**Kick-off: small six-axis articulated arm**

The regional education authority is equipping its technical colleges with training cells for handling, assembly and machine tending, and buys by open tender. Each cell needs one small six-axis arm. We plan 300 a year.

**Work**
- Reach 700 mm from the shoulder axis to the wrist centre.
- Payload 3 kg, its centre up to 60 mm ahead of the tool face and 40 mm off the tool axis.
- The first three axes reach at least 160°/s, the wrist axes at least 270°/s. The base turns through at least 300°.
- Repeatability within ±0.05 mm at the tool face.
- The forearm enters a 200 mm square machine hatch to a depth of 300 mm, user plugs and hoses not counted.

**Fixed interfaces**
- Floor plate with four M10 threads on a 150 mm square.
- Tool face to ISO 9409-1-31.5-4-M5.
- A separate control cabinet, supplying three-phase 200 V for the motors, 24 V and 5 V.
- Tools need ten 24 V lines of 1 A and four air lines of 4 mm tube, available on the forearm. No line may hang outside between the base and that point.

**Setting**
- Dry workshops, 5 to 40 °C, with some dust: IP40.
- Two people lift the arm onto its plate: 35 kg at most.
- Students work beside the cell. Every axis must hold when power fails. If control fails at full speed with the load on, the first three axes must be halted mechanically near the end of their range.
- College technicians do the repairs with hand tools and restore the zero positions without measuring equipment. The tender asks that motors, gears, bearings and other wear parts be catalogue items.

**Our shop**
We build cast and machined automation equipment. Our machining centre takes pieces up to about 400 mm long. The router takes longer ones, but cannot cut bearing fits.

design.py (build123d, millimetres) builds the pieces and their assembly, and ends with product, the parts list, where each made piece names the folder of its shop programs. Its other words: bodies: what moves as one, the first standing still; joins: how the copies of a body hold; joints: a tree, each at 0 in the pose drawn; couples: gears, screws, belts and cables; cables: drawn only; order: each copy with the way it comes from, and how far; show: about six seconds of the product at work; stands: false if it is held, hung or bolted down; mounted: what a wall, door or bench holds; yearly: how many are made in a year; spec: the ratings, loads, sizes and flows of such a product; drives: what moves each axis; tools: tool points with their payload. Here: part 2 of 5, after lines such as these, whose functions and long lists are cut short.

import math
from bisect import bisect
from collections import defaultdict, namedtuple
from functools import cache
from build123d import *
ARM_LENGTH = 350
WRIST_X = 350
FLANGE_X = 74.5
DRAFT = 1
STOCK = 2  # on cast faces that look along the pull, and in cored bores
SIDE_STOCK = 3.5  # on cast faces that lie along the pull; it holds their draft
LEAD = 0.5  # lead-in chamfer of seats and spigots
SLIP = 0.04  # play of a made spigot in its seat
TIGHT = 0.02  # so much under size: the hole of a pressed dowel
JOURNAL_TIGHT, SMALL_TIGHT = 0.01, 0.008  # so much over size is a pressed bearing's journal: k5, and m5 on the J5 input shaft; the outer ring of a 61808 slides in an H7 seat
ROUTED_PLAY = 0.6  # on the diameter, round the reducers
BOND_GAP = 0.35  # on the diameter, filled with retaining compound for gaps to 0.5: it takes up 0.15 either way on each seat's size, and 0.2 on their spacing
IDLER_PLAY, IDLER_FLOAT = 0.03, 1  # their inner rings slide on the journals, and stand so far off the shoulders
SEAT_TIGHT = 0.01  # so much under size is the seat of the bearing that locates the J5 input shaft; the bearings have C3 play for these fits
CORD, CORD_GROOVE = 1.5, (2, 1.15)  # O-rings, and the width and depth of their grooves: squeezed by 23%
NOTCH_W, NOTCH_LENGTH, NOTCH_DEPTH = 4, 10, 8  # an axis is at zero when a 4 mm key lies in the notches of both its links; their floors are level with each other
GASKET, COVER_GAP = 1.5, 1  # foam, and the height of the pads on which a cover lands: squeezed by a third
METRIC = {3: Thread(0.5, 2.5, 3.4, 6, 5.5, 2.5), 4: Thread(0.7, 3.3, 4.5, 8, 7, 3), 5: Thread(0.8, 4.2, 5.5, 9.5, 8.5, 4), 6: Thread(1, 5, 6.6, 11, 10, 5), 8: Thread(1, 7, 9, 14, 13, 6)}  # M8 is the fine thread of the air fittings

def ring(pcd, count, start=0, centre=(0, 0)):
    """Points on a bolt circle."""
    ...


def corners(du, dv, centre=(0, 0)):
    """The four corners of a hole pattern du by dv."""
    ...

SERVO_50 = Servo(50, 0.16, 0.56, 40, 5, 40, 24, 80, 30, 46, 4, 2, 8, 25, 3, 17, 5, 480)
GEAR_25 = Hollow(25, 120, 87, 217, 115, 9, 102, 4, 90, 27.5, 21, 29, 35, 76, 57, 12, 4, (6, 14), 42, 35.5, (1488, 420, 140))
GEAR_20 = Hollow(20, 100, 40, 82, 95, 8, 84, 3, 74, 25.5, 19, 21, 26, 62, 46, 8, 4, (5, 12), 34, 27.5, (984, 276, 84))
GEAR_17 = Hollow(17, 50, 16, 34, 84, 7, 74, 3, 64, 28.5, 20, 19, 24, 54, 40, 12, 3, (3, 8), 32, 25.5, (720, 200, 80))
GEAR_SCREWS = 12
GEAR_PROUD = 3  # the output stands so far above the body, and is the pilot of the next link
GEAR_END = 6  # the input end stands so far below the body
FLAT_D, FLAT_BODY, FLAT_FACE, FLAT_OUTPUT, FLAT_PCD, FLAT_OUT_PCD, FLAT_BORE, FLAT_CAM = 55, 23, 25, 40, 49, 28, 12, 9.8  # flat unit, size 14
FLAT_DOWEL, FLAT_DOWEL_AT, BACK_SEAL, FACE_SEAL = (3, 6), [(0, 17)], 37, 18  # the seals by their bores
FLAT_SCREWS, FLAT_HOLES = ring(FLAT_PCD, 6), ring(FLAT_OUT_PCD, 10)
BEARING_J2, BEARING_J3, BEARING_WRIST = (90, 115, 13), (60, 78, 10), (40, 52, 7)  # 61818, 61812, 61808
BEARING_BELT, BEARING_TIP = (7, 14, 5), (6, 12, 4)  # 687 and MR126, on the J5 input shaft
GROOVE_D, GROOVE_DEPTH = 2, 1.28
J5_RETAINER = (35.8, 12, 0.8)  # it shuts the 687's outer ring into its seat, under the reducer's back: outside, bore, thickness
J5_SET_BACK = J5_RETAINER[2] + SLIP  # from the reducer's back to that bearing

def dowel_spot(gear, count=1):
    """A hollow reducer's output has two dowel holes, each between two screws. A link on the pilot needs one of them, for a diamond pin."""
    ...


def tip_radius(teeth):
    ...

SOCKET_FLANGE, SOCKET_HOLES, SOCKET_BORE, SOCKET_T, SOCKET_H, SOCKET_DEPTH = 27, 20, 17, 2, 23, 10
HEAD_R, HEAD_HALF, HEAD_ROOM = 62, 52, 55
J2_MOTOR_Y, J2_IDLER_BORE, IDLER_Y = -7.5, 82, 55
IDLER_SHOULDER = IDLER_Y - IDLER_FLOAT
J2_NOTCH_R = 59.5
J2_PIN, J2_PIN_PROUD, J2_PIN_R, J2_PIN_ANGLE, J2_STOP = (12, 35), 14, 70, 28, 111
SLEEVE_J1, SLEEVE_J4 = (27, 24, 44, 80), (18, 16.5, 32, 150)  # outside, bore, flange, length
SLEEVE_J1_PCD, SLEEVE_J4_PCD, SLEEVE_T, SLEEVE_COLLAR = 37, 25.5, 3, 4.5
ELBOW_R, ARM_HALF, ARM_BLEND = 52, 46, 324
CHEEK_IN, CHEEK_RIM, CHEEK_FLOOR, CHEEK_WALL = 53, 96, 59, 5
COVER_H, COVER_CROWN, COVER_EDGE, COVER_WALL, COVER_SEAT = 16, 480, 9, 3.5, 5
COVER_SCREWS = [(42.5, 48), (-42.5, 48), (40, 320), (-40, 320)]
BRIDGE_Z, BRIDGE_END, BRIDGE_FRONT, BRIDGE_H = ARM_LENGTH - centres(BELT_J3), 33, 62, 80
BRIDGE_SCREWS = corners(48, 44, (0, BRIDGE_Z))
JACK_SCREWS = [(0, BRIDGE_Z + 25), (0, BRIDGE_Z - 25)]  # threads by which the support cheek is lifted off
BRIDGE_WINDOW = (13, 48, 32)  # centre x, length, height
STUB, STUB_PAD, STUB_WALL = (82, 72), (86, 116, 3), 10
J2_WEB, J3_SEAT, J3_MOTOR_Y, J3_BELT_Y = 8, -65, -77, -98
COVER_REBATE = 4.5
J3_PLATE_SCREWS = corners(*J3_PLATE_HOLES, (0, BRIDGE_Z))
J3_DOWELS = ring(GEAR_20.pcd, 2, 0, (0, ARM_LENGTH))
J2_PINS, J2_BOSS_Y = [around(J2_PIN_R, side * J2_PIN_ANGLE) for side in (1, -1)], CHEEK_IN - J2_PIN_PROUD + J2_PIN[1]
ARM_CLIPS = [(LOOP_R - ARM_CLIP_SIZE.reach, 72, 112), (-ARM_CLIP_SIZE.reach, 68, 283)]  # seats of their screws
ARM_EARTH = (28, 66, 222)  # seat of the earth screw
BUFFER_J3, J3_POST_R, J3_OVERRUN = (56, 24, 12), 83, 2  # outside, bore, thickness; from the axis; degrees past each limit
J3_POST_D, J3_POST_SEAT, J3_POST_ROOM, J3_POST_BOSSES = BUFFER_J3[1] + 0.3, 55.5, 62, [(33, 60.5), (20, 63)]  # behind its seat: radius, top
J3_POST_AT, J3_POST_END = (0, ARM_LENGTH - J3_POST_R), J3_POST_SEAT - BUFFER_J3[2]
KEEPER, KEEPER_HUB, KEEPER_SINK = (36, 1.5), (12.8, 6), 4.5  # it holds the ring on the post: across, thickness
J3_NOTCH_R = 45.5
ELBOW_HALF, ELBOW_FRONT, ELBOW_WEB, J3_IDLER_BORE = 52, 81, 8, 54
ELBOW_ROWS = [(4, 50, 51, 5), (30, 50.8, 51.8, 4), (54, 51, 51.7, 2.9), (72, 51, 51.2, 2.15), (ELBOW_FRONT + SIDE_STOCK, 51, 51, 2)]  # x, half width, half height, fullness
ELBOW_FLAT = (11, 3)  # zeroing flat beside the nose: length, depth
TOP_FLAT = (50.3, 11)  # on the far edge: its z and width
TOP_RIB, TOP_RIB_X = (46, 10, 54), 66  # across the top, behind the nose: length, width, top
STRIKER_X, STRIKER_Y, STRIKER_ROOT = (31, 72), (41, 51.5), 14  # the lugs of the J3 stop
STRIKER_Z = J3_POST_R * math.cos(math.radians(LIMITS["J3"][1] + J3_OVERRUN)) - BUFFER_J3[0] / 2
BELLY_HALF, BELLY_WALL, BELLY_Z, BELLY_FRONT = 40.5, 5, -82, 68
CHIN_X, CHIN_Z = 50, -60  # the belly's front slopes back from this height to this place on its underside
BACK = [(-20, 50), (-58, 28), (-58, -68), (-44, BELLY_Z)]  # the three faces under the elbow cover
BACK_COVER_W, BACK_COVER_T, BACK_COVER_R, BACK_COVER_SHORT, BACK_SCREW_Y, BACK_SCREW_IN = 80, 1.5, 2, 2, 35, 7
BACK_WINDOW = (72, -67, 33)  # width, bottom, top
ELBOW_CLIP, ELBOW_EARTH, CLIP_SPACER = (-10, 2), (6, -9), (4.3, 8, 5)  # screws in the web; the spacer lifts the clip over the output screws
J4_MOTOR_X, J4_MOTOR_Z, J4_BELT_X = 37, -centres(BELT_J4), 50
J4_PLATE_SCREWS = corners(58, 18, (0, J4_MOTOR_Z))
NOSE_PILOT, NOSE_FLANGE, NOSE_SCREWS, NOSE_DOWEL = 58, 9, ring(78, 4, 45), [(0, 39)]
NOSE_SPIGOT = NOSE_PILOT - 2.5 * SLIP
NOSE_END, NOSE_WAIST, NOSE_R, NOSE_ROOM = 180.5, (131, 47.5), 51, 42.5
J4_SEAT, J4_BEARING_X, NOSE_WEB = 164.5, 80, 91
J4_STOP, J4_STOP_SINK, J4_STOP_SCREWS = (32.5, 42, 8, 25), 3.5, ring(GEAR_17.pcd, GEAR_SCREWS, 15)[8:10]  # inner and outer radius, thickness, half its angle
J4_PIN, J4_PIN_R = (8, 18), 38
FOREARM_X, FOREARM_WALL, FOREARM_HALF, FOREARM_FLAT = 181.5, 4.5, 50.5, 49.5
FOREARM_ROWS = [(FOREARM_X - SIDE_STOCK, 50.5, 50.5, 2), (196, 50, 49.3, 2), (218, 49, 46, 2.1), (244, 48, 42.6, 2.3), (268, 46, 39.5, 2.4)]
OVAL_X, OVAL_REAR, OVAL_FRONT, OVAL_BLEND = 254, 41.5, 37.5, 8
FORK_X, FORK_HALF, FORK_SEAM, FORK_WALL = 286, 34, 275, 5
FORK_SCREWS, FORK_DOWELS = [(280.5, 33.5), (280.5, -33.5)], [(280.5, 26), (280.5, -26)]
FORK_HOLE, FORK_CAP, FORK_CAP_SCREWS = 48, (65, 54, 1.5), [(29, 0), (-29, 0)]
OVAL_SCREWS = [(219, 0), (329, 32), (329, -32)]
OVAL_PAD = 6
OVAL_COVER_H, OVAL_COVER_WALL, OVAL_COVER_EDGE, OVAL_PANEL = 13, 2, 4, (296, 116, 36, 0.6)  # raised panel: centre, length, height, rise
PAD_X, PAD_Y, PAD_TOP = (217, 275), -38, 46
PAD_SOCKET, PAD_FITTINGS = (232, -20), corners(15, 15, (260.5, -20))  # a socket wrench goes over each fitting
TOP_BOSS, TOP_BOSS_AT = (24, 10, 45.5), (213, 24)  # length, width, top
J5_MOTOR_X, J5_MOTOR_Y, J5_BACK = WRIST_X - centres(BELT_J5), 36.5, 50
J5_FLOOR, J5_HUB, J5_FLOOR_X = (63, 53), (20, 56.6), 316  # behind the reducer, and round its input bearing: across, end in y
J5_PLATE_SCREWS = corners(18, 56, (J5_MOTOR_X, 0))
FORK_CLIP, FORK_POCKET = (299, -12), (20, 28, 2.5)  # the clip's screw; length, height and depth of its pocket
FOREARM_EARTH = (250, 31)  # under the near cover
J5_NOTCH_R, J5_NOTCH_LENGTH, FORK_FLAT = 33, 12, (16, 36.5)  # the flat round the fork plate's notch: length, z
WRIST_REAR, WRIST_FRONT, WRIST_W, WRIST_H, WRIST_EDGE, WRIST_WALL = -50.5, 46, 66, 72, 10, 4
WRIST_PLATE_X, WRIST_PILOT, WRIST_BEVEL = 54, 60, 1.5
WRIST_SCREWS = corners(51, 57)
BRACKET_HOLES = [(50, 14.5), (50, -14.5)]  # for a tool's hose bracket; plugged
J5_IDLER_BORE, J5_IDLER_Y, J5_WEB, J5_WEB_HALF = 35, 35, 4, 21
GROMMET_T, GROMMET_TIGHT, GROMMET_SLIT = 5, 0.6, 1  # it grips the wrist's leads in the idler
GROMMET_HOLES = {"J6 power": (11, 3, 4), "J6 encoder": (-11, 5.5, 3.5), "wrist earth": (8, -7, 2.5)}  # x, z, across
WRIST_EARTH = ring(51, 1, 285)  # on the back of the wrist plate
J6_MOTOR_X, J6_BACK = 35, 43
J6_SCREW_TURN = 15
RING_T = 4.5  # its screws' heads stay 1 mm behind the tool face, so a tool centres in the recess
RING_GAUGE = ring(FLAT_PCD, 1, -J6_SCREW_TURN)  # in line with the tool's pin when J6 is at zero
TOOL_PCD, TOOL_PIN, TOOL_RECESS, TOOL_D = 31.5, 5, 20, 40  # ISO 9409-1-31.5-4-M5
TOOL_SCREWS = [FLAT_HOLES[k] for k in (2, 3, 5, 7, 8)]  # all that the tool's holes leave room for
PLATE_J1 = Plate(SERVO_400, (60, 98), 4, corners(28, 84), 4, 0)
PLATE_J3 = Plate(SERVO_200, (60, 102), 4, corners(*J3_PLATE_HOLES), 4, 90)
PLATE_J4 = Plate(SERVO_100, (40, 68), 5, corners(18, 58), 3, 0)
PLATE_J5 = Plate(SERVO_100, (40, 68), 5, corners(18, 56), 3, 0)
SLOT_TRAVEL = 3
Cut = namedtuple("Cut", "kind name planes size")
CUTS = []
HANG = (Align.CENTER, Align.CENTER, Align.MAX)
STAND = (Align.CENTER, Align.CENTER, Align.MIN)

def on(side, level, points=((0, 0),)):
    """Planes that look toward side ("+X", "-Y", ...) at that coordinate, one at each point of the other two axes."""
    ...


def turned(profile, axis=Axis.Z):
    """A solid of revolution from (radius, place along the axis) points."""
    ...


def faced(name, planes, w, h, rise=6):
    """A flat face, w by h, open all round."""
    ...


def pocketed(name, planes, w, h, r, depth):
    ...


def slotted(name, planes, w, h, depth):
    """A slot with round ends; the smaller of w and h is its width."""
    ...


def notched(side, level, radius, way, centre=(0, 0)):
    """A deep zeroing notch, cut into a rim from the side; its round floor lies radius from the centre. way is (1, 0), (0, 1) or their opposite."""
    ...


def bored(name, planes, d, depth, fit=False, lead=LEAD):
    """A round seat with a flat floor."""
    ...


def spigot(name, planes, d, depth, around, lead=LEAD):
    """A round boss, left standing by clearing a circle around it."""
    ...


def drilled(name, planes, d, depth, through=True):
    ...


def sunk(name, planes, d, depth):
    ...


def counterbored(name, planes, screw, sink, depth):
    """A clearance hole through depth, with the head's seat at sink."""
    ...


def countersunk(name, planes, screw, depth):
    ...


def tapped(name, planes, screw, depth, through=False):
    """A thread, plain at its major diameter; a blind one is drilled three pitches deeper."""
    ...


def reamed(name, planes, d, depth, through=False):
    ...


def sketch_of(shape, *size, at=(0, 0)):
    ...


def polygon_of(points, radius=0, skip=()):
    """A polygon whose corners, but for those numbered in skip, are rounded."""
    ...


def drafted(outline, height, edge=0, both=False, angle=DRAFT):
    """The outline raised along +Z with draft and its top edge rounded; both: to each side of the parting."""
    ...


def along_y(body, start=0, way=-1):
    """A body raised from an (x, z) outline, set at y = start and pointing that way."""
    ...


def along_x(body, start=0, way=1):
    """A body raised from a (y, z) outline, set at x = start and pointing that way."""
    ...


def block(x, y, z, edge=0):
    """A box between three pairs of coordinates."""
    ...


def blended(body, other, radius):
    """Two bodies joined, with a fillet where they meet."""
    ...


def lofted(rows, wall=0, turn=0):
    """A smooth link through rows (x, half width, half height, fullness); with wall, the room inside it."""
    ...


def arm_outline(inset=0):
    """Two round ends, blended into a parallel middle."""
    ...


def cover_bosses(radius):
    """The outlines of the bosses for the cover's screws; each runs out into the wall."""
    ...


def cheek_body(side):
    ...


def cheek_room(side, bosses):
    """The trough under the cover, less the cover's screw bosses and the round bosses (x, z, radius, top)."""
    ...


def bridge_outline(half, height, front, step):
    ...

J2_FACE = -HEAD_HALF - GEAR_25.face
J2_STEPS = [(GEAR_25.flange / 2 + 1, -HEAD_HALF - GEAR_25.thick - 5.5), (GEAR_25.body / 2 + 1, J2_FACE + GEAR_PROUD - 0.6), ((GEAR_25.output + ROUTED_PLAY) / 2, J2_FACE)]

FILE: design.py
@cache
def drive_cheek_skin():
    with BuildPart() as skin:
        add(cheek_body(-1))
        add(along_y(drafted(bridge_outline(ARM_HALF, BRIDGE_H + 1, BRIDGE_FRONT, 16), CHEEK_RIM + BRIDGE_END + 2 * STOCK), -CHEEK_RIM - STOCK, 1))
        root = along_y(drafted(bridge_outline(ARM_HALF - 1, BRIDGE_H - 1, BRIDGE_FRONT - 2, 16), 12, angle=3), -CHEEK_IN - 2, 1)
        add(blended(block((-70, 70), (-CHEEK_IN - 3, -CHEEK_IN), (BRIDGE_Z - 60, BRIDGE_Z + 60)), root, 6) & along_y(drafted(sketch_of(Rectangle, 2 * ARM_HALF - 6, 110, at=(0, BRIDGE_Z)), 14, angle=8), -CHEEK_IN - 2, 1))
        (r0, y0), _, (r2, y2) = J2_STEPS
        add(turned([(0, -50), (r0 - STOCK, -50), (r0 - STOCK - 0.5, y0 + STOCK), (r2 - STOCK, y0 + STOCK), (r2 - STOCK - 0.3, y2 + STOCK), (0, y2 + STOCK)], Axis.Y), mode=Mode.SUBTRACT)
        r0, r1 = GEAR_20.flange / 2 - STOCK, GEAR_20.body / 2 - STOCK
        with Locations((0, 0, ARM_LENGTH)):
            add(turned([(0, -50), (r0 + 0.5, -50), (r0, J3_SEAT + STOCK), (r1, J3_SEAT + STOCK), (r1 - 0.5, J3_SEAT - 12), (0, J3_SEAT - 12)], Axis.Y), mode=Mode.SUBTRACT)
    return skin.part


def bridge_window_outline():
    x, w, h = BRIDGE_WINDOW
    return sketch_of(SlotOverall, w, h, at=(x, BRIDGE_Z))


def bridge_window(start, length):
    return along_y(drafted(bridge_window_outline(), length, angle=0), start, 1)


@cache
def drive_cheek_room():
    with BuildPart() as room:
        add(cheek_room(-1, [(0, 0, HEAD_R + 2, 73), (0, 0, GEAR_25.body / 2 + 4, -J2_FACE + J2_WEB + STOCK), (0, ARM_LENGTH, ELBOW_R + 2, -J3_SEAT + 10)]))
        add(along_y(drafted(sketch_of(RectangleRounded, 77, 66, 9, at=(0, BRIDGE_Z)), CHEEK_FLOOR + BRIDGE_END - 10, angle=0), -CHEEK_FLOOR - 1, 1))
        add(bridge_window(BRIDGE_END - 14, 20))
        for z in {z for _, z in J3_PLATE_SCREWS}:  # ribs for the motor plate
            add(along_y(drafted(sketch_of(SlotOverall, 58, 13, at=(0, z)), STOCK - J3_MOTOR_Y - CHEEK_IN, angle=0), -CHEEK_IN), mode=Mode.SUBTRACT)
    return room.part


def make_drive_cheek():
    elbow = [(0, ARM_LENGTH)]
    (r0, y0), (r1, y1), (r2, y2) = J2_STEPS
    with BuildPart() as cheek:
        add(drive_cheek_skin())
        add(drive_cheek_room(), mode=Mode.SUBTRACT)
        faced("cover face", on("-Y", -CHEEK_RIM, [(0, 170)]), 2 * HEAD_R + 4, 470)
        bored("output screw seats", on("-Y", J2_FACE - J2_WEB - 3), 2 * r1 + 8, 3, lead=0)
        pocketed("motor plate seats", on("-Y", J3_MOTOR_Y - 3, [(0, BRIDGE_Z + z) for z in (43, -43)]), 70, 21, 9.5, 3)
        drilled("output screws", on("-Y", J2_FACE - J2_WEB, ring(GEAR_25.out_pcd, GEAR_25.out_count)), METRIC[4].clear, J2_WEB + STOCK)
        tapped("cover screws", on("-Y", -CHEEK_RIM, COVER_SCREWS), 4, 9)
        tapped("motor plate screws", on("-Y", J3_MOTOR_Y, J3_PLATE_SCREWS), 4, 9)
        faced("bridge end", on("+Y", BRIDGE_END, [(0, BRIDGE_Z)]), 2 * ARM_HALF, BRIDGE_H + 2)
        bored("room for the J2 reducer's flange", on("+Y", -CHEEK_IN), 2 * r0, -CHEEK_IN - y0, lead=0)
        bored("room for the J2 reducer's body", on("+Y", y0), 2 * r1, y0 - y1, lead=0)
        bored("J2 output seat", on("+Y", y1), 2 * r2, y1 - y2)
        bored("J3 reducer seat", on("+Y", -CHEEK_IN, elbow), GEAR_20.flange + 1.5, -CHEEK_IN - J3_SEAT, lead=0)
        bored("J3 reducer bore", on("+Y", J3_SEAT, elbow), GEAR_20.body + ROUTED_PLAY, 10.5)
        tapped("J3 reducer screws", on("+Y", J3_SEAT, ring(GEAR_20.pcd, GEAR_SCREWS, 15, elbow[0])), 3, 10, through=True)
        tapped("support cheek screws", on("+Y", BRIDGE_END, BRIDGE_SCREWS), 6, 11, through=True)
        reamed("J2 dowels", on("+Y", y2, dowel_spot(GEAR_25, 2)), GEAR_25.dowel[0] - TIGHT, J2_WEB, through=True)
        reamed("J3 dowels", on("+Y", J3_SEAT, J3_DOWELS), 4 - TIGHT, 6)
    return cheek.part


@cache
def support_cheek_skin():
    with BuildPart() as skin:
        add(cheek_body(1))
        add(along_y(drafted(sketch_of(RectangleRounded, *STUB_PAD[:2], 4, at=(0, BRIDGE_Z)), STUB_PAD[2] + 1, angle=10), CHEEK_IN + 1))
        add(along_y(drafted(sketch_of(RectangleRounded, STUB[0] + 1, STUB[1] + 1, 8, at=(0, BRIDGE_Z)), CHEEK_IN - BRIDGE_END + STOCK), CHEEK_IN))
        for x in (28, -28):  # gussets
            with BuildSketch(Plane.XZ.offset(-CHEEK_IN + 2)):
                with Locations((x, BRIDGE_Z)):
                    Rectangle(7, STUB_PAD[1] - 6)
            with BuildSketch(Plane.XZ.offset(-BRIDGE_END - 2)):
                with Locations((x, BRIDGE_Z)):
                    Rectangle(6, STUB[1] - 2)
            loft(ruled=True)
        add(along_y(drafted(sketch_of(Circle, J3_POST_D / 2 + STOCK + 0.5, at=J3_POST_AT), CHEEK_IN - J3_POST_END + STOCK, angle=3), CHEEK_IN))
        for z, (_, outer, width), floor in ((0, BEARING_J2, 76), (ARM_LENGTH, BEARING_J3, 72)):  # bearing seats, cored small; the lip behind each bears on the outer ring alone
            step = IDLER_Y + width - STOCK
            with Locations((0, 0, z)):
                add(turned([(0, 50), (outer / 2 - STOCK, 50), (outer / 2 - STOCK - 0.5, step), (outer / 2 - 4.2, step), (outer / 2 - 4.5, floor), (0, floor)], Axis.Y), mode=Mode.SUBTRACT)
    return skin.part


@cache
def support_cheek_room():
    with BuildPart() as room:
        add(cheek_room(1, [(0, 0, HEAD_R + 2, J2_BOSS_Y), (0, ARM_LENGTH, ELBOW_R + 2, 70), *[(x, z, J2_PIN[0] + 3, J2_BOSS_Y) for x, z in J2_PINS],
                           *[(*J3_POST_AT, *boss) for boss in J3_POST_BOSSES], *[(x, z, 6, y) for x, y, z in (*ARM_CLIPS, ARM_EARTH)]]))
        add(along_y(drafted(sketch_of(RectangleRounded, STUB[0] - 10, STUB[1] - 10, 5, at=(0, BRIDGE_Z)), CHEEK_FLOOR - BRIDGE_END - STUB_WALL + 1, angle=0), BRIDGE_END + STUB_WALL, 1))
        add(bridge_window(BRIDGE_END - 6, 20))
    return room.part


def make_support_cheek():
    """It is screwed to the bridge while the compound round its two bearings is still wet, so that neither is forced aside."""
    with BuildPart() as cheek:
        add(support_cheek_skin())
        add(support_cheek_room(), mode=Mode.SUBTRACT)
        faced("cover face", on("+Y", CHEEK_RIM, [(0, 170)]), 2 * HEAD_R + 4, 470)
        tapped("cover screws", on("+Y", CHEEK_RIM, COVER_SCREWS), 4, 9)
        for x, y, z in ARM_CLIPS:
            tapped("harness clips", on("+Y", y, [(x, z)]), 4, 8)
        tapped("earth screw", on("+Y", ARM_EARTH[1], [ARM_EARTH[::2]]), 4, 8)
        faced("bridge face", on("-Y", BRIDGE_END, [(0, BRIDGE_Z)]), STUB[0] + 4, STUB[1] + 4)
        bored("J2 bearing seat", on("-Y", CHEEK_IN), BEARING_J2[1] + BOND_GAP, IDLER_Y + BEARING_J2[2] - CHEEK_IN)
        bored("J3 bearing seat", on("-Y", CHEEK_IN, [(0, ARM_LENGTH)]), BEARING_J3[1] + BOND_GAP, IDLER_Y + BEARING_J3[2] - CHEEK_IN)
        drilled("bridge screws", on("-Y", BRIDGE_END, BRIDGE_SCREWS), METRIC[6].clear, STUB_WALL)
        tapped("jacking threads", on("-Y", BRIDGE_END, JACK_SCREWS), 6, STUB_WALL, through=True)
        reamed("stop pins", on("-Y", CHEEK_IN, J2_PINS), J2_PIN[0] - TIGHT, J2_BOSS_Y - CHEEK_IN, through=True)
        post = on("-Y", J3_POST_END, [J3_POST_AT])
        faced("end of the stop post", post, J3_POST_D + 8, J3_POST_D + 8)
        spigot("stop post", post, J3_POST_D, BUFFER_J3[2], J3_POST_ROOM, lead=1)
        bored("room for the keeper", post, KEEPER_HUB[0] + 0.2, KEEPER_HUB[1] + 0.3, lead=0)
        tapped("keeper screw", [post[0].offset(-KEEPER_HUB[1] - 0.3)], 4, 8)
        slotted("zeroing notch", on("-X", -HEAD_R, [(CHEEK_IN, 0)]), 2 * NOTCH_LENGTH, NOTCH_W, HEAD_R - J2_NOTCH_R)
        notched("-Y", CHEEK_IN, J3_NOTCH_R, (0, 1), (0, ARM_LENGTH))
    return cheek.part


KEEPER_OUTSIDE = [(KEEPER_HUB[0] / 2 - LEAD, -KEEPER_HUB[1]), (KEEPER_HUB[0] / 2, LEAD - KEEPER_HUB[1]), (KEEPER_HUB[0] / 2, 0), (KEEPER[0] / 2, 0), (KEEPER[0] / 2, KEEPER[1])]


def make_j3_keeper():
    """Its screw is sunk, so that the elbow's belly passes over it."""
    hole, sink, seat = METRIC[4].clear / 2, METRIC[4].sink / 2, KEEPER[1] - KEEPER_SINK
    with BuildPart() as keeper:
        add(turned([*KEEPER_OUTSIDE, (sink, KEEPER[1]), (sink, seat), (hole, seat), (hole, -KEEPER_HUB[1])]))
    return keeper.part


def crowned(inset):
    """The arm cover's outside, or with inset its inside: joint face on z = 0, crowned across its width."""
    top = COVER_H - inset
    crown = Solid.make_cylinder(COVER_CROWN - inset, 700, Plane((0, -150, COVER_H - COVER_CROWN), x_dir=(1, 0, 0), z_dir=(0, 1, 0)))
    low = STOCK + COVER_GAP + (4 if inset else 0)
    body = drafted(arm_outline(inset), top + low + 1).moved(Pos(0, 0, -low)).intersect(crown).solid()
    return body.fillet(COVER_EDGE - inset, body.faces().sort_by(Axis.Z)[-1].edges())


@cache
def arm_cover_skin():
    return crowned(0)


@cache
def arm_cover_room():
    with BuildPart() as room:
        add(crowned(COVER_WALL))
        with Locations((0, 0, -8)):
            add([drafted(boss, COVER_H + 8, angle=-2) for boss in cover_bosses(6)], mode=Mode.SUBTRACT)
    return room.part


def make_arm_cover():
    with BuildPart() as cover:
        add(arm_cover_skin())
        add(arm_cover_room(), mode=Mode.SUBTRACT)
        faced("pads", on("-Z", -COVER_GAP, [(0, 170)]), 2 * HEAD_R + 4, 470)
        with BuildSketch():  # rebate for the gasket
            add(arm_outline(-2))
            add(arm_outline(COVER_REBATE), mode=Mode.SUBTRACT)
        extrude(amount=STOCK, dir=(0, 0, -1), mode=Mode.SUBTRACT)
        counterbored("screws", on("+Z", COVER_H, COVER_SCREWS), 4, COVER_H - COVER_SEAT, COVER_H + COVER_GAP)
    return cover.part


def make_arm_gasket():
    with BuildPart() as gasket:
        with BuildSketch():
            add(arm_outline(0.3))
            add(arm_outline(COVER_REBATE - 0.3), mode=Mode.SUBTRACT)
        extrude(amount=GASKET)
    return gasket.part


# ================================================================ elbow and nose
J3_FACE = J3_SEAT + GEAR_20.face


def back_planes(lift=0):
    """Where the elbow cover's screws stand: near the free edge of its two sloping leaves."""
    planes = []
    for tip, root, way in ((BACK[0], BACK[1], 1), (BACK[3], BACK[2], -1)):
        tip, root = Vector(tip[0], 0, tip[1]), Vector(root[0], 0, root[1])
        down = (root - tip).normalized()
        out = Vector(down.Z, 0, -down.X) * way
        planes += [Plane(tip + down * BACK_SCREW_IN + out * lift + Vector(0, y, 0), x_dir=(0, 1, 0), z_dir=out) for y in (BACK_SCREW_Y, -BACK_SCREW_Y)]
    return planes


@cache
def elbow_skin():
    (x0, z0), (x1, z1), (x2, z2), (x3, z3) = BACK
    belly = polygon_of([(x0 + 6, z0 - 6), (x0 - 1.2, z0 + 2.1), (x1 - 2.4, z1 + 1.4), (x2 - 2.4, z2 - 1), (x3 - 2.6, z3 - 0.8), (CHIN_X, z3 - 0.8), (BELLY_FRONT + 1, CHIN_Z), (BELLY_FRONT + 3, -10), (0, 0)], 6, skip=(0, 1, 2, 3, 4, 7, 8))
    with BuildPart() as skin:
        add(lofted(ELBOW_ROWS))
        add(along_y(drafted(sketch_of(Circle, ELBOW_R + 0.6), ELBOW_HALF + STOCK, both=True)))
        add(along_y(drafted(belly, BELLY_HALF, edge=2.5, both=True)))
        fillet(skin.edges().filter_by(lambda e: e.bounding_box().min.X > BELLY_FRONT - 2 and e.bounding_box().max.X < BELLY_FRONT + 3 and e.geom_type == GeomType.BSPLINE and e.bounding_box().min.Z > -NOSE_R - 1), 3)
        (x0, x1), top = STRIKER_X, STRIKER_Z + STOCK
        for side in (1, -1):
            add(along_y(drafted(sketch_of(RectangleRounded, x1 - x0, top - STRIKER_ROOT, 2, at=((x0 + x1) / 2, side * (top + STRIKER_ROOT) / 2)), STRIKER_Y[1] - 30, edge=1.5), 30, 1))
        add(along_y(drafted(sketch_of(RectangleRounded, TOP_RIB[1], 20, 3, at=(TOP_RIB_X, TOP_RIB[2] - 10)), TOP_RIB[0] / 2, edge=2, both=True)))
        add(along_y(drafted(sketch_of(Circle, BEARING_J3[0] / 2 + 5.5), BEARING_J3[2] + 8), ELBOW_HALF - 1, 1))
        add(along_y(drafted(sketch_of(Circle, GEAR_20.output / 2 - STOCK), ELBOW_HALF + J3_FACE, edge=2, angle=5), -ELBOW_HALF - STOCK, 1), mode=Mode.SUBTRACT)  # the reducer's pilot, cast small
    return skin.part


@cache
def elbow_room():
    width, low, high = BACK_WINDOW
    inner = BELLY_HALF - BELLY_WALL
    web = J3_FACE + ELBOW_WEB
    with BuildPart() as room:
        add(lofted(ELBOW_ROWS, 5).split(Plane.YZ.offset(ELBOW_FRONT - NOSE_FLANGE), Keep.BOTTOM))
        add(along_y(drafted(polygon_of([(-20, 40), (-51, 22), (-51, -64), (-40, -76), (CHIN_X - 2, -76), (BELLY_FRONT - 4.7, CHIN_Z + 2), (BELLY_FRONT - 3, -20), (0, 0)], 5, skip=(6, 7)), inner, edge=2, both=True)))
        add(turned([(0, -41), (45, -41), (45, 44), (J3_IDLER_BORE / 2 - STOCK, 44), (J3_IDLER_BORE / 2 - STOCK, 73), (0, 73)], Axis.Y))
        add(turned([(0, -50), (50, -50), (50, web - 4), (43, web + STOCK), (0, web + STOCK)], Axis.Y), mode=Mode.SUBTRACT)  # web for the J3 output
        add(block((-6, 6), (ELBOW_HALF - NOTCH_DEPTH - 4, ELBOW_HALF), (J3_NOTCH_R - 4, ELBOW_R)), mode=Mode.SUBTRACT)  # under the zeroing notch
        add(turned([(0, 60), (NOSE_PILOT / 2 - STOCK, 60), (NOSE_PILOT / 2 - STOCK, ELBOW_FRONT + 8), (0, ELBOW_FRONT + 8)], Axis.X))
        for side in (1, -1):
            add(block((J4_MOTOR_X + PLATE_J4.thick - STOCK, J4_MOTOR_X + PLATE_J4.thick + 11), (side * 24, side * 50), (J4_MOTOR_Z - 15, J4_MOTOR_Z + 13)), mode=Mode.SUBTRACT)  # lugs for the motor plate
            add(block((STRIKER_X[0] - 4, ELBOW_FRONT), (STRIKER_Y[0] - 5, ELBOW_HALF), (side * (STRIKER_Z - 5), side * ELBOW_R)), mode=Mode.SUBTRACT)  # under the stop's faces
            add(block((-60, -30), (side * 30, side * 50), (low - 1, -80)), mode=Mode.SUBTRACT)  # lugs for the cover's screws
        add(along_x(drafted(sketch_of(RectangleRounded, width, high - low, 3, at=(0, (low + high) / 2)), 42, angle=0), -28, -1))
    return room.part


def make_elbow_housing():
    idler_end = IDLER_Y + BEARING_J3[2] + 1
    (x0, z0), (x1, z1), (x2, z2), (x3, z3) = BACK
    back = [(x0 + 3.8, z0 + 2.2), *BACK[1:3], (x3 + 2, z3 - 2)]
    with BuildPart() as elbow:
        add(elbow_skin())
        add(elbow_room(), mode=Mode.SUBTRACT)
        faced("near face", on("-Y", -ELBOW_HALF), 110, 110)
        pocketed("zeroing flat", on("-Y", -ELBOW_HALF, [(ELBOW_FRONT, 0)]), 2 * ELBOW_FLAT[0], 52, 5.5, ELBOW_FLAT[1])
        bored("room for the reducer's body", on("-Y", -ELBOW_HALF), GEAR_20.body + 2, ELBOW_HALF + J3_FACE - GEAR_PROUD + 0.6, lead=0)
        bored("output pilot", on("-Y", J3_FACE - GEAR_PROUD + 0.6), GEAR_20.output, GEAR_PROUD - 0.6, fit=True)
        drilled("output screws", on("-Y", J3_FACE, ring(GEAR_20.out_pcd, GEAR_20.out_count)), METRIC[4].clear, ELBOW_WEB + STOCK)
        reamed("output dowel", on("-Y", J3_FACE, [(x, -z) for x, z in dowel_spot(GEAR_20)]), GEAR_20.dowel[0] - TIGHT, ELBOW_WEB + STOCK, through=True)
        tapped("clip and earth screws", on("-Y", J3_FACE, [ELBOW_CLIP, ELBOW_EARTH]), 4, ELBOW_WEB + STOCK, through=True)
        faced("idler end", on("+Y", idler_end), 74, 74)
        spigot("idler journal", on("+Y", idler_end), BEARING_J3[0] - IDLER_PLAY, idler_end - IDLER_SHOULDER, 74)
        spigot("idler shoulder", on("+Y", IDLER_SHOULDER), BEARING_J3[0] + 5, IDLER_SHOULDER - ELBOW_HALF, 110, lead=0)
        bored("cable way", on("+Y", idler_end), J3_IDLER_BORE, idler_end - 43, lead=1)
        bored("output screw seats", on("+Y", J3_FACE + ELBOW_WEB + 3), J3_IDLER_BORE - 0.4, 3, lead=0)
        pocketed("stop faces", on("+Y", ELBOW_HALF, [(STRIKER_X[0] + 25, side * (STRIKER_Z + 8)) for side in (1, -1)]), 50, 16, 5.5, ELBOW_HALF - STRIKER_Y[0])
        pocketed("top flat", on("+Y", ELBOW_HALF, [(0, TOP_FLAT[0] + 7)]), 44, 14, 5.5, TOP_FLAT[1])
        notched("+Y", ELBOW_HALF, J3_NOTCH_R, (0, 1))
        CUTS.append(Cut("edge", "cover seat", on("+Y", BELLY_HALF) + on("-Y", -BELLY_HALF), dict(path=back, depth=BELLY_HALF + 0.5)))
        add(along_y(drafted(polygon_of([*back, (-70, z3 - 2), (-70, z0 + 10)]), BELLY_HALF + 1, both=True, angle=0)), mode=Mode.SUBTRACT)
        faced("nose face", on("+X", ELBOW_FRONT), 2 * NOSE_R + 4, 2 * NOSE_R + 4)
        bored("nose pilot", on("+X", ELBOW_FRONT), NOSE_PILOT, NOSE_FLANGE + 0.5, fit=True)
        drilled("nose screws", on("+X", ELBOW_FRONT, NOSE_SCREWS), METRIC[5].clear, NOSE_FLANGE)
        reamed("dowel", on("+X", ELBOW_FRONT, NOSE_DOWEL), 4, NOSE_FLANGE, through=True)
        pocketed("motor plate seats", on("-X", J4_MOTOR_X, [(y, J4_MOTOR_Z) for y in (24.5, -24.5)]), 21, 42, 9.5, PLATE_J4.thick)
        tapped("motor plate screws", on("-X", J4_MOTOR_X + PLATE_J4.thick, J4_PLATE_SCREWS), 3, 7)
        tapped("cover screws", back_planes(), 3, 6)
    return elbow.part


def back_cover_line():
    """The inside of the elbow cover, with its free edges short of the casting's."""
    points = [Vector(*p) for p in BACK]
    return [points[0] + (points[1] - points[0]).normalized() * BACK_COVER_SHORT, points[1], points[2], points[3] + (points[2] - points[3]).normalized() * BACK_COVER_SHORT]


def make_elbow_cover():
    inside = back_cover_line()
    ways = [(b - a).normalized() for a, b in zip(inside, inside[1:])]
    normals = [Vector(w.Y, -w.X) for w in ways]
    mitres = [normals[0], *[(a + b) / (1 + a.dot(b)) for a, b in zip(normals, normals[1:])], normals[-1]]
    outside = [p + m * BACK_COVER_T for p, m in zip(inside, mitres)]
    with BuildPart() as cover:
        with BuildSketch(Plane.XZ) as profile:
            Polygon(*inside, *outside[::-1], align=None)
            for bends, radius in ((inside[1:3], BACK_COVER_R), (outside[1:3], BACK_COVER_R + BACK_COVER_T)):
                fillet([v for v in profile.vertices() if any((Vector(v) - p).length < 1e-6 for p in bends)], radius)
        extrude(amount=BACK_COVER_W / 2, both=True)
        with Locations(*back_planes(BACK_COVER_T)):
            Hole(METRIC[3].clear / 2 + 0.2, 2 * BACK_COVER_T)
    return cover.part


@cache
def nose_skin():
    x0, x1 = ELBOW_FRONT - SIDE_STOCK, NOSE_END + SIDE_STOCK
    with BuildPart() as skin:
        with BuildSketch():
            with BuildLine():
                Polyline((ELBOW_FRONT + 10, NOSE_R), (x0 + 1, NOSE_R), (x0 - 4, NOSE_PILOT / 2 + STOCK), (x0 - 4, 0), (x1, 0), (x1, NOSE_R - 0.5), (NOSE_END - 10, NOSE_R - 0.5))
                Spline((NOSE_END - 10, NOSE_R - 0.5), NOSE_WAIST, (ELBOW_FRONT + 10, NOSE_R), tangents=[(-1, 0)] * 3)
            make_face()
        revolve(axis=Axis.X)
    return skin.part


@cache
def nose_room():
    bearing, body, flange = BEARING_WRIST[1] / 2 - STOCK, GEAR_17.body / 2 - STOCK, GEAR_17.flange / 2 + 1 - STOCK
    return turned([(0, ELBOW_FRONT - 12), (bearing, ELBOW_FRONT - 12), (bearing, NOSE_WEB), (NOSE_ROOM - 2, NOSE_WEB), (NOSE_ROOM + 1, NOSE_WEB + 4), (NOSE_ROOM, NOSE_WAIST[0]), (NOSE_ROOM, J4_SEAT - 13),
                   (NOSE_ROOM - 3, J4_SEAT - 10), (body, J4_SEAT - 10), (body, J4_SEAT + STOCK), (flange, J4_SEAT + STOCK), (flange, NOSE_END + 8), (0, NOSE_END + 8)], Axis.X)

def make_nose():
    with BuildPart() as nose:
        add(nose_skin())
        add(nose_room(), mode=Mode.SUBTRACT)
        faced("spigot end", on("-X", ELBOW_FRONT - 4), 2 * NOSE_R + 4, 2 * NOSE_R + 4)
        spigot("elbow pilot", on("-X", ELBOW_FRONT - 4), NOSE_SPIGOT, 4, 2 * NOSE_R + 4)
        tapped("elbow screws", on("-X", ELBOW_FRONT, NOSE_SCREWS), 5, 12, through=True)
        reamed("dowel", on("-X", ELBOW_FRONT, NOSE_DOWEL), 4 - TIGHT, 6)
        faced("front face", on("+X", NOSE_END), 2 * NOSE_R + 4, 2 * NOSE_R + 4)
        bored("reducer seat", on("+X", NOSE_END), GEAR_17.flange + 2, NOSE_END - J4_SEAT)
        bored("reducer bore", on("+X", J4_SEAT), GEAR_17.body, 10.5, fit=True)
        bored("bearing seat", on("+X", NOSE_WEB), BEARING_WRIST[1], NOSE_WEB - ELBOW_FRONT + 4, fit=True, lead=1)
        tapped("reducer screws", on("+X", J4_SEAT, ring(GEAR_17.pcd, GEAR_SCREWS, 15)), 3, 10, through=True)
        for x, y in ((ELBOW_FRONT, ELBOW_HALF - ELBOW_FLAT[1]), (NOSE_END, FOREARM_FLAT)):
            pocketed("zeroing flats", on("-Y", -NOSE_R - 0.5, [(x, 0)]), 2 * ELBOW_FLAT[0], 44, 5.5, NOSE_R + 0.5 - y)
        slotted("zeroing notch", on("-Y", -FOREARM_FLAT, [(NOSE_END, 0)]), 2 * NOTCH_DEPTH, NOTCH_W, 1.5)
    return nose.part


def make_j4_stop():
    """It lies on the J4 reducer's flange, under two of the reducer's screws."""
    inner, outer, thick, half = J4_STOP
    with BuildPart() as stop:
        with BuildSketch():
            Circle(outer)
            Circle(inner, mode=Mode.SUBTRACT)
            Polygon((0, 0), *ring(4 * outer, 1, -half), *ring(4 * outer, 1, half), align=None, mode=Mode.INTERSECT)
        extrude(amount=thick, dir=(0, 0, 1))
        counterbored("screws", on("+Z", thick, ring(GEAR_17.pcd, GEAR_SCREWS, -15)[:2]), 3, J4_STOP_SINK, thick)
    return stop.part


# ================================================================ forearm
J4_FACE = J4_SEAT + GEAR_17.face
FOREARM_WEB = J4_FACE + 7


@cache
def oval_outline(inset=0):
    rear, front = OVAL_REAR - inset, OVAL_FRONT - inset
    slant = math.asin((rear - front) / (WRIST_X - OVAL_X))
    a, b = [(x + r * math.sin(slant), r * math.cos(slant)) for x, r in ((OVAL_X, rear), (WRIST_X, front))]
    with BuildSketch() as outline:
        with BuildLine():
            Line(a, b)
            ThreePointArc(b, (WRIST_X + front, 0), (b[0], -b[1]))
            Line((b[0], -b[1]), (a[0], -a[1]))
            ThreePointArc((a[0], -a[1]), (OVAL_X - rear, 0), a)
        make_face()
    return outline.face()


def oval_prism(inset, y0, y1):
    return along_y(drafted(oval_outline(inset), y1 - y0, angle=0), y0, 1)


@cache
def forearm_skin():
    with BuildPart() as skin:
        add(blended(lofted(FOREARM_ROWS), oval_prism(0, -65, 65), OVAL_BLEND))
        add(block((0, 400), (-FOREARM_HALF - SIDE_STOCK, FOREARM_HALF + SIDE_STOCK), (-60, 60)), mode=Mode.INTERSECT)
        add(oval_prism(0, FOREARM_HALF, J5_HUB[1] + SIDE_STOCK).split(Plane.YZ.offset(J5_FLOOR_X), Keep.TOP))  # for the J5 reducer's floor and hub
        add(block((FORK_X + SIDE_STOCK, 400), (-60, FORK_HALF - SIDE_STOCK), (-50, 50)), mode=Mode.SUBTRACT)
        with Locations((0, 0, 10)):  # pad for the user socket and the air fittings
            add(drafted(sketch_of(RectangleRounded, PAD_X[1] - PAD_X[0], -PAD_Y - 2, 3, at=(sum(PAD_X) / 2, PAD_Y / 2 - 1)), PAD_TOP + STOCK - 10))
            add(drafted(sketch_of(SlotOverall, TOP_BOSS[0] + 1, TOP_BOSS[1] + 1, 90, at=TOP_BOSS_AT), TOP_BOSS[2] - 10, edge=1.5))
    return skin.part


@cache
def forearm_room():
    with BuildPart() as room:
        add(oval_prism(FOREARM_WALL, -FOREARM_HALF - 8, FORK_HALF + 2))
        add(block((FORK_X - FORK_WALL, 400), (-70, 70), (-50, 50)), mode=Mode.SUBTRACT)
        with Locations((OVAL_SCREWS[0][0] - 1, -FOREARM_HALF, 0)):  # boss for the cover's rear screw
            Cylinder(5.5, 24, rotation=(90, 0, 0), mode=Mode.SUBTRACT)
        add(along_y(drafted(sketch_of(SlotCenterToCenter, 8, 10, 90, at=(FOREARM_EARTH[0], FOREARM_EARTH[1] + 4)), 22, angle=0), -FOREARM_HALF - 9, 1), mode=Mode.SUBTRACT)  # boss for the earth screw
        for side in (1, -1):  # lugs for the fork plate
            add(block((FORK_SEAM - 2, 300), (-70, -FORK_HALF + 13), (side * 21.5, side * 50)), mode=Mode.SUBTRACT)
        add(lofted(FOREARM_ROWS, FOREARM_WALL + 0.5).intersect(block((FOREARM_WEB + STOCK, 262), (-FORK_HALF - 6, FORK_HALF + 1), (-50, 50))).solid())
        for side in (1, -1):  # lugs for the motor plate
            add(block((J5_MOTOR_X - 26, FORK_X), (J5_MOTOR_Y - 9, FORK_HALF + 4), (side * 21, side * 50)), mode=Mode.SUBTRACT)
        add(block((J5_MOTOR_X - 29, FORK_X - FORK_WALL), (0, FOREARM_HALF + 8), (-22, 22), edge=2))  # the way in for the motor
        add(turned([(0, 270), (FORK_HOLE / 2 + 0.5, 270), (FORK_HOLE / 2 + 0.5, FORK_X + 8), (0, FORK_X + 8)], Axis.X))
    return room.part


def make_forearm():
    axis = [(WRIST_X, 0)]
    with BuildPart() as forearm:
        add(forearm_skin())
        add(forearm_room(), mode=Mode.SUBTRACT)
        faced("rear face", on("-X", FOREARM_X), 106, 106)
        bored("room for the reducer's body", on("-X", FOREARM_X), GEAR_17.body + 2, 0.6, lead=0)
        bored("output pilot", on("-X", FOREARM_X + 0.6), GEAR_17.output, J4_FACE - FOREARM_X - 0.6, fit=True)
        drilled("cable sleeve", on("-X", J4_FACE), SLEEVE_J4[0] + 0.5, FOREARM_WEB + STOCK - J4_FACE)
        drilled("output screws", on("-X", J4_FACE, ring(GEAR_17.out_pcd, GEAR_17.out_count)), METRIC[3].clear, FOREARM_WEB + STOCK - J4_FACE)
        tapped("sleeve screws", on("-X", J4_FACE, ring(SLEEVE_J4_PCD, 2, 105)), 3, FOREARM_WEB + STOCK - J4_FACE, through=True)
        reamed("output dowel", on("-X", J4_FACE, dowel_spot(GEAR_17)), GEAR_17.dowel[0] - TIGHT, FOREARM_WEB + STOCK - J4_FACE, through=True)
        reamed("stop pin", on("-X", FOREARM_X, [(0, J4_PIN_R)]), J4_PIN[0] - TIGHT, FOREARM_WEB + STOCK - FOREARM_X, through=True)
        faced("end of the hub", on("+Y", J5_HUB[1], axis), 80, 84)
        spigot("hub", on("+Y", J5_HUB[1], axis), J5_HUB[0], J5_HUB[1] - J5_FLOOR[1], 108, lead=0)
        spigot("the reducer's floor", on("+Y", J5_FLOOR[1], axis), J5_FLOOR[0], J5_FLOOR[1] - FOREARM_HALF, 108, lead=0)
        faced("far cover face", on("+Y", FOREARM_HALF, [(J5_FLOOR_X - 56, 0)]), 110, 88)
        pocketed("motor plate seat", on("+Y", FOREARM_HALF, [(J5_MOTOR_X, 0)]), PLATE_J5.size[0] + 4, PLATE_J5.size[1] + 2, 5.5, FOREARM_HALF - J5_MOTOR_Y)
        drilled("input shaft", on("+Y", J5_HUB[1], axis), BEARING_BELT[1] - 2, J5_HUB[1] - J5_BACK)
        countersunk("reducer screws", on("+Y", J5_FLOOR[1], [(WRIST_X + x, z) for x, z in FLAT_SCREWS]), 3, J5_FLOOR[1] - J5_BACK)
        tapped("motor plate screws", on("+Y", J5_MOTOR_Y, J5_PLATE_SCREWS), 3, 5.5)
        tapped("far cover screws", on("+Y", FOREARM_HALF, OVAL_SCREWS), 3, 7)
        faced("near cover face", on("-Y", -FOREARM_HALF, [(249, 0)]), 90, 88)
        faced("zeroing flat", on("-Y", -FOREARM_FLAT, [(FOREARM_X - 4, 0)]), 63, 30)
        slotted("zeroing notch", on("-Y", -FOREARM_FLAT, [(FOREARM_X, 0)]), 2 * NOTCH_DEPTH, NOTCH_W, 1.5)
        pocketed("fork plate seat", on("-Y", -FOREARM_HALF, [(FORK_SEAM + 15, 0)]), 30, 108, 9.5, FOREARM_HALF - FORK_HALF)
        pocketed("fork", on("-Y", -FORK_HALF, [(FORK_X + 57, 0)]), 114, 108, 9.5, 2 * FORK_HALF)
        bored("reducer seat", on("-Y", FORK_HALF, axis), FLAT_D, J5_BACK - FORK_HALF, fit=True)
        bored("bearing retainer", on("-Y", J5_BACK, axis), J5_RETAINER[0] + 0.4, J5_SET_BACK, lead=0)
        bored("input bearing", on("-Y", J5_BACK + J5_SET_BACK, axis), BEARING_BELT[1] - SEAT_TIGHT, BEARING_BELT[2], fit=True, lead=0.3)
        tapped("fork plate screws", on("-Y", -FORK_HALF, FORK_SCREWS), 4, 8)
        reamed("dowels", on("-Y", -FORK_HALF, FORK_DOWELS), 4 - TIGHT, 6)
        tapped("near cover screw", on("-Y", -FOREARM_HALF, OVAL_SCREWS[:1]), 3, 7)
        tapped("earth screw", on("-Y", -FOREARM_HALF, [FOREARM_EARTH]), 4, 7)
        sunk("output screw seats", on("+X", FOREARM_WEB + 3), FORK_HOLE, 3)
        tapped("cap screws", on("+X", FORK_X, FORK_CAP_SCREWS), 3, FORK_WALL, through=True)
        faced("pad", on("+Z", PAD_TOP, [(sum(PAD_X) / 2, PAD_Y / 2)]), PAD_X[1] - PAD_X[0] + 4, 56)
        drilled("user socket", on("+Z", PAD_TOP, [PAD_SOCKET]), SOCKET_BORE, 22)
        socket_screws = on("+Z", PAD_TOP, corners(SOCKET_HOLES, SOCKET_HOLES, PAD_SOCKET))
        tapped("inner socket screws", socket_screws[:2], 3, 9.5, through=True)
        tapped("outer socket screws", socket_screws[2:], 3, 6)
        tapped("air fittings", on("+Z", PAD_TOP, PAD_FITTINGS), 8, 10, through=True)
    return forearm.part


def fork_plate_outline():
    with BuildSketch() as outline:
        add(oval_outline())
        with Locations((FORK_SEAM, 0)):
            Rectangle(100, 100, align=(Align.MAX, Align.CENTER), mode=Mode.SUBTRACT)
            RectangleRounded(12, 42, 5.5, mode=Mode.SUBTRACT)  # room for the J5 motor's encoder
    return outline.face()


def make_fork_plate():
    axis, thick = [(WRIST_X, 0)], FOREARM_HALF - FORK_HALF
    with BuildPart() as plate:
        extrude(fork_plate_outline(), thick, dir=(0, 0, 1))
        bored("bearing seat", on("-Z", 0, axis), BEARING_WRIST[1], J5_IDLER_Y + BEARING_WRIST[2] + 1 - FORK_HALF, fit=True)
        reamed("dowels", on("-Z", 0, FORK_DOWELS), 4, 6)
        pocketed("zeroing flat", on("+Y", FORK_FLAT[1] + 1.5, [(WRIST_X, thick / 2)]), FORK_FLAT[0], thick + 14, 5.5, 1.5)
        slotted("zeroing notch", on("+Y", FORK_FLAT[1], axis), NOTCH_W, 2 * J5_NOTCH_LENGTH, FORK_FLAT[1] - J5_NOTCH_R)
        bored("cable way", on("+Z", thick, axis), BEARING_WRIST[1] - 5, thick - 8, lead=1)
        pocketed("room for the clip", on("+Z", thick, [(FORK_CLIP[0], FORK_CLIP[1] - 5)]), *FORK_POCKET[:2], 5.5, FORK_POCKET[2])
        tapped("clip", on("+Z", thick - FORK_POCKET[2], [FORK_CLIP]), 4, 8)
        counterbored("screws", on("+Z", thick, FORK_SCREWS), 4, 6.5, thick)
        tapped("cover screws", on("+Z", thick, OVAL_SCREWS[1:]), 3, 7)
    return plate.part


def make_fork_cap():
    with BuildPart() as cap:
        with BuildSketch():
            RectangleRounded(*FORK_CAP[:2], 6)
            with Locations(*FORK_CAP_SCREWS):
                Circle(METRIC[3].clear / 2, mode=Mode.SUBTRACT)
        extrude(amount=FORK_CAP[2])
    return cap.part


OVAL_SEAT = OVAL_COVER_H - 3.2


@cache
def forearm_cover_skin():
    x, length, height, rise = OVAL_PANEL
    with BuildPart() as skin:
        add(drafted(oval_outline(), OVAL_COVER_H, edge=OVAL_COVER_EDGE))
        with Locations((0, 0, OVAL_COVER_H)):
            add(drafted(sketch_of(SlotOverall, length, height, at=(x, 0)), rise, angle=65))
        with Locations(*OVAL_SCREWS):  # pads, on which the screws clamp
            Cylinder(OVAL_PAD / 2, COVER_GAP, align=HANG)
        with Locations(*[(x, y, OVAL_SEAT) for x, y in OVAL_SCREWS]):
            Cone(3.05, 3.15, OVAL_COVER_H - OVAL_SEAT, align=STAND, mode=Mode.SUBTRACT)
            Cylinder(METRIC[3].clear / 2, OVAL_SEAT + COVER_GAP, align=HANG, mode=Mode.SUBTRACT)
    return skin.part


@cache
def forearm_cover_room():
    with BuildPart() as room:
        add(drafted(oval_outline(OVAL_COVER_WALL), OVAL_COVER_H - OVAL_COVER_WALL, edge=OVAL_COVER_EDGE - OVAL_COVER_WALL))
        for x, y in OVAL_SCREWS:  # each boss runs out into the wall
            out = Vector(0, y).normalized() if y else Vector(-1, 0)
            add(drafted(sketch_of(SlotCenterToCenter, 10, 8.6, 90 if y else 0, at=Vector(x, y) + out * 5), OVAL_COVER_H, angle=-DRAFT), mode=Mode.SUBTRACT)
    return room.part


def make_forearm_cover():
    with BuildPart() as cover:
        add(forearm_cover_skin())
        add(forearm_cover_room(), mode=Mode.SUBTRACT)
    return cover.part


def make_forearm_gasket():
    with BuildPart() as gasket:
        with BuildSketch():
            add(oval_outline(0.3))
            add(oval_outline(OVAL_COVER_WALL + 1.3), mode=Mode.SUBTRACT)
        extrude(amount=GASKET)
    return gasket.part


# ================================================================ wrist
J5_FACE, J5_IDLER_END = J5_BACK - FLAT_FACE, J5_IDLER_Y + BEARING_WRIST[2] + 0.5


@cache
def wrist_skin():
    plan = polygon_of([(WRIST_REAR, -WRIST_W / 2), (WRIST_FRONT + 20, -WRIST_W / 2), (WRIST_FRONT + 20, WRIST_W / 2), (WRIST_REAR, WRIST_W / 2)], WRIST_EDGE + 1)
    with BuildPart() as skin:
        add(drafted(plan, WRIST_H / 2, edge=WRIST_EDGE, both=True))
        split(bisect_by=Plane.YZ.offset(WRIST_FRONT + SIDE_STOCK), keep=Keep.BOTTOM)
        add(along_y(drafted(sketch_of(Circle, BEARING_WRIST[0] / 2 + 3.5), 15, angle=0), -WRIST_W / 2 + 1.5))
    return skin.part


@cache
def wrist_room():
    far, near, half = J5_FACE - J5_WEB + 1.5, WRIST_WALL - WRIST_W / 2, WRIST_H / 2 - WRIST_WALL
    with BuildSketch() as inside:
        Polygon((near, -half), (far, -half), (far, half), (near, half), align=None)
        fillet(inside.vertices().group_by(Axis.X)[0], 20)
        fillet(inside.vertices().group_by(Axis.X)[-1], 11)
    with BuildPart() as room:
        add(along_x(drafted(inside.face(), WRIST_FRONT + 8 - WRIST_REAR - WRIST_WALL + 0.5, edge=7, angle=0), WRIST_FRONT + 8, -1))
        add(block((-J5_WEB_HALF, J5_WEB_HALF), (J5_FACE - J5_WEB - STOCK, WRIST_W), (-half, half)), mode=Mode.SUBTRACT)  # the web for the J5 output, with its stock
        add(turned([(0, -20), (J5_IDLER_BORE / 2 - STOCK, -20), (J5_IDLER_BORE / 2 - STOCK, -52), (0, -52)], Axis.Y))
    return room.part


def make_wrist_body():
    with BuildPart() as wrist:
        add(wrist_skin())
        add(wrist_room(), mode=Mode.SUBTRACT)
        bored("room for the reducer", on("+Y", WRIST_W / 2 + 0.5), FLAT_D + 2, WRIST_W / 2 + 0.5 - J5_FACE - 1.5, lead=0)
        bored("output pilot", on("+Y", J5_FACE + 1.5), FLAT_OUTPUT, 1.5, fit=True, lead=0.3)
        faced("idler end", on("-Y", -J5_IDLER_END), 50, 50)
        spigot("idler journal", on("-Y", -J5_IDLER_END), BEARING_WRIST[0] + JOURNAL_TIGHT, J5_IDLER_END - J5_IDLER_Y, 50)
        spigot("idler shoulder", on("-Y", -J5_IDLER_Y), BEARING_WRIST[0] + 3, J5_IDLER_Y - WRIST_W / 2, 50, lead=0)
        bored("cable way", on("-Y", -J5_IDLER_END), J5_IDLER_BORE, J5_IDLER_END - 26)
        slotted("zeroing notch", on("+Z", WRIST_H / 2, [(0, -WRIST_W / 2)]), NOTCH_W, 2 * J5_NOTCH_LENGTH, WRIST_H / 2 - J5_NOTCH_R)
        reamed("output dowel", on("+Y", J5_FACE, FLAT_DOWEL_AT), FLAT_DOWEL[0] - TIGHT, J5_WEB, through=True)
        countersunk("output screws", on("-Y", J5_FACE - J5_WEB, FLAT_HOLES[::2]), 3, J5_WEB)
        faced("front face", on("+X", WRIST_FRONT), WRIST_W + 4, WRIST_H + 4)
        bored("plate pilot", on("+X", WRIST_FRONT), WRIST_PILOT, WRIST_FRONT - J6_MOTOR_X + 1, fit=True)
        pocketed("inside of the web", on("+X", WRIST_FRONT, [(J5_FACE - J5_WEB - 11, 0)]), 22, SERVO_50.frame + 20, 9.5, WRIST_FRONT + J5_WEB_HALF + 1)
        tapped("plate screws", on("+X", WRIST_FRONT, WRIST_SCREWS), 3, 8)
    return wrist.part


J6_SCREWS = ring(FLAT_PCD, 6, J6_SCREW_TURN)
WRIST_PLATE_T = WRIST_PLATE_X - WRIST_FRONT


def wrist_plate_outline():
    return sketch_of(RectangleRounded, WRIST_W - 0.5, WRIST_H, WRIST_EDGE)


def make_wrist_plate():
    floor, top = J6_MOTOR_X - WRIST_FRONT, WRIST_PLATE_T
    with BuildPart() as plate:
        extrude(wrist_plate_outline().moved(Pos(0, 0, floor)), top - floor, dir=(0, 0, 1))
        chamfer(plate.edges().group_by(Axis.Z)[-1], WRIST_BEVEL)
        spigot("wrist pilot", on("-Z", floor), WRIST_PILOT - SLIP, -floor, 98)
        bored("motor seal", on("-Z", floor), SERVO_50.pilot + 2 * CORD_GROOVE[0], CORD_GROOVE[1], lead=0)
        tapped("motor screws", on("-Z", floor, ring(SERVO_50.pcd, 2, 45)), 4, J6_BACK - J6_MOTOR_X, through=True)
        bored("reducer seat", on("+Z", top), FLAT_D, WRIST_PLATE_X - J6_BACK, fit=True)
        bored("motor pilot", on("+Z", J6_BACK - WRIST_FRONT), SERVO_50.pilot, J6_BACK - J6_MOTOR_X + 0.5, fit=True, lead=0)
        tapped("reducer screws", on("+Z", J6_BACK - WRIST_FRONT, J6_SCREWS), 3, J6_BACK - J6_MOTOR_X, through=True)
        tapped("earth screw", on("+Z", J6_BACK - WRIST_FRONT, WRIST_EARTH), 4, J6_BACK - J6_MOTOR_X, through=True)
        counterbored("wrist screws", on("+Z", top, WRIST_SCREWS), 3, 2, top)
        for side in "+-":
            tapped("bracket holes", on(side + "X", int(side + "1") * (WRIST_W - 0.5) / 2, [(z, x - WRIST_FRONT) for x, z in BRACKET_HOLES]), 3, 10.5, through=True)
    return plate.part


RING_PROFILE = [(TOOL_D / 2 + 0.4, 2), (TOOL_D / 2 + 0.4, RING_T), (FLAT_D / 2 - LEAD, RING_T), (FLAT_D / 2, RING_T - LEAD), (FLAT_D / 2, 0), (TOOL_D / 2 + 1.25, 0), (TOOL_D / 2 + 1.25, 2)]


def make_flange_ring():
    with BuildPart() as cap:
        add(turned(RING_PROFILE))
        drilled("screws", on("+Z", RING_T, FLAT_SCREWS), 3.2, RING_T)
        reamed("zeroing gauge", on("+Z", RING_T, RING_GAUGE), 3, RING_T, through=True)
    return cap.part


TOOL_T = FLANGE_X - J6_BACK - FLAT_FACE
TOOL_FRONT = [(TOOL_RECESS / 2 + LEAD, TOOL_T), (TOOL_RECESS / 2, TOOL_T - LEAD), (TOOL_RECESS / 2, TOOL_T - 4), (0, TOOL_T - 4)]
TOOL_BACK = [((FLAT_BORE - SLIP) / 2 - LEAD, -2.5), ((FLAT_BORE - SLIP) / 2, LEAD - 2.5), ((FLAT_BORE - SLIP) / 2, 0), (TOOL_D / 2, 0)]


def make_tool_flange():
    with BuildPart() as flange:
        add(turned([*TOOL_FRONT, (0, -2.5), *TOOL_BACK, (TOOL_D / 2, TOOL_T - LEAD), (TOOL_D / 2 - LEAD, TOOL_T)]))
        tapped("tool screws", on("+Z", TOOL_T, ring(TOOL_PCD, 4, 45)), 5, TOOL_T, through=True)
        reamed("tool pin", on("+Z", TOOL_T, ring(TOOL_PCD, 1)), TOOL_PIN, TOOL_T, through=True)
        reamed("output dowel", on("+Z", TOOL_T, FLAT_DOWEL_AT), FLAT_DOWEL[0] - TIGHT, TOOL_T, through=True)
        counterbored("output screws", on("+Z", TOOL_T, TOOL_SCREWS), 3, 3.5, TOOL_T)
    return flange.part


def make_wrist_grommet():
    """The finished leads go in through its slits. It turns them with the wrist, so that the plugs take no twist."""
    with BuildPart() as grommet:
        with BuildSketch():
            Circle((J5_IDLER_BORE + GROMMET_TIGHT) / 2)
            for x, z, d in GROMMET_HOLES.values():
                with Locations(Location((x, z), math.degrees(math.atan2(z, x)))):
                    Circle(d / 2, mode=Mode.SUBTRACT)
                    Rectangle(J5_IDLER_BORE / 2, GROMMET_SLIT, align=(Align.MIN, Align.CENTER), mode=Mode.SUBTRACT)
        extrude(amount=GROMMET_T)
    return grommet.part


# ================================================================ made parts of the drives
def motor_plate(plate):
    servo = plate.servo
    with BuildPart() as part:
        with BuildSketch():
            RectangleRounded(*plate.size, 4)
            Circle(servo.pilot / 2 - 0.5, mode=Mode.SUBTRACT)
            with Locations(*plate.screws):
                SlotCenterToCenter(SLOT_TRAVEL, METRIC[plate.screw].clear + 0.2, rotation=plate.slot, mode=Mode.SUBTRACT)
        extrude(amount=plate.thick)
        bored("motor pilot", on("+Z", plate.thick), servo.pilot, plate.thick, fit=True, lead=0.3)
        tapped("motor screws", on("+Z", plate.thick, ring(servo.pcd, servo.holes, 45)), servo.screw, plate.thick, through=True)
    return part.part


def make_j1_motor_plate():
    return motor_plate(PLATE_J1)


def make_j3_motor_plate():
    return motor_plate(PLATE_J3)


def make_j4_motor_plate():
    return motor_plate(PLATE_J4)


def make_j5_motor_plate():
    return motor_plate(PLATE_J5)


def input_end(gear):
    """How far a hollow reducer's input face lies below its seat."""
    return gear.depth + GEAR_END


def grooves(teeth):
    """The round-bottomed grooves of a pulley."""
    with BuildSketch() as pattern:
        with PolarLocations(tip_radius(teeth) - GROOVE_DEPTH + GROOVE_D, teeth):
            SlotOverall(2 * GROOVE_D, GROOVE_D)
    return pattern.sketch


# Each ring pulley has the reducer's input face on z = 0: reducer, belt, middle of the belt, height of the collar, seat of the screws' heads
Pulley = namedtuple("Pulley", "gear belt middle collar seat")
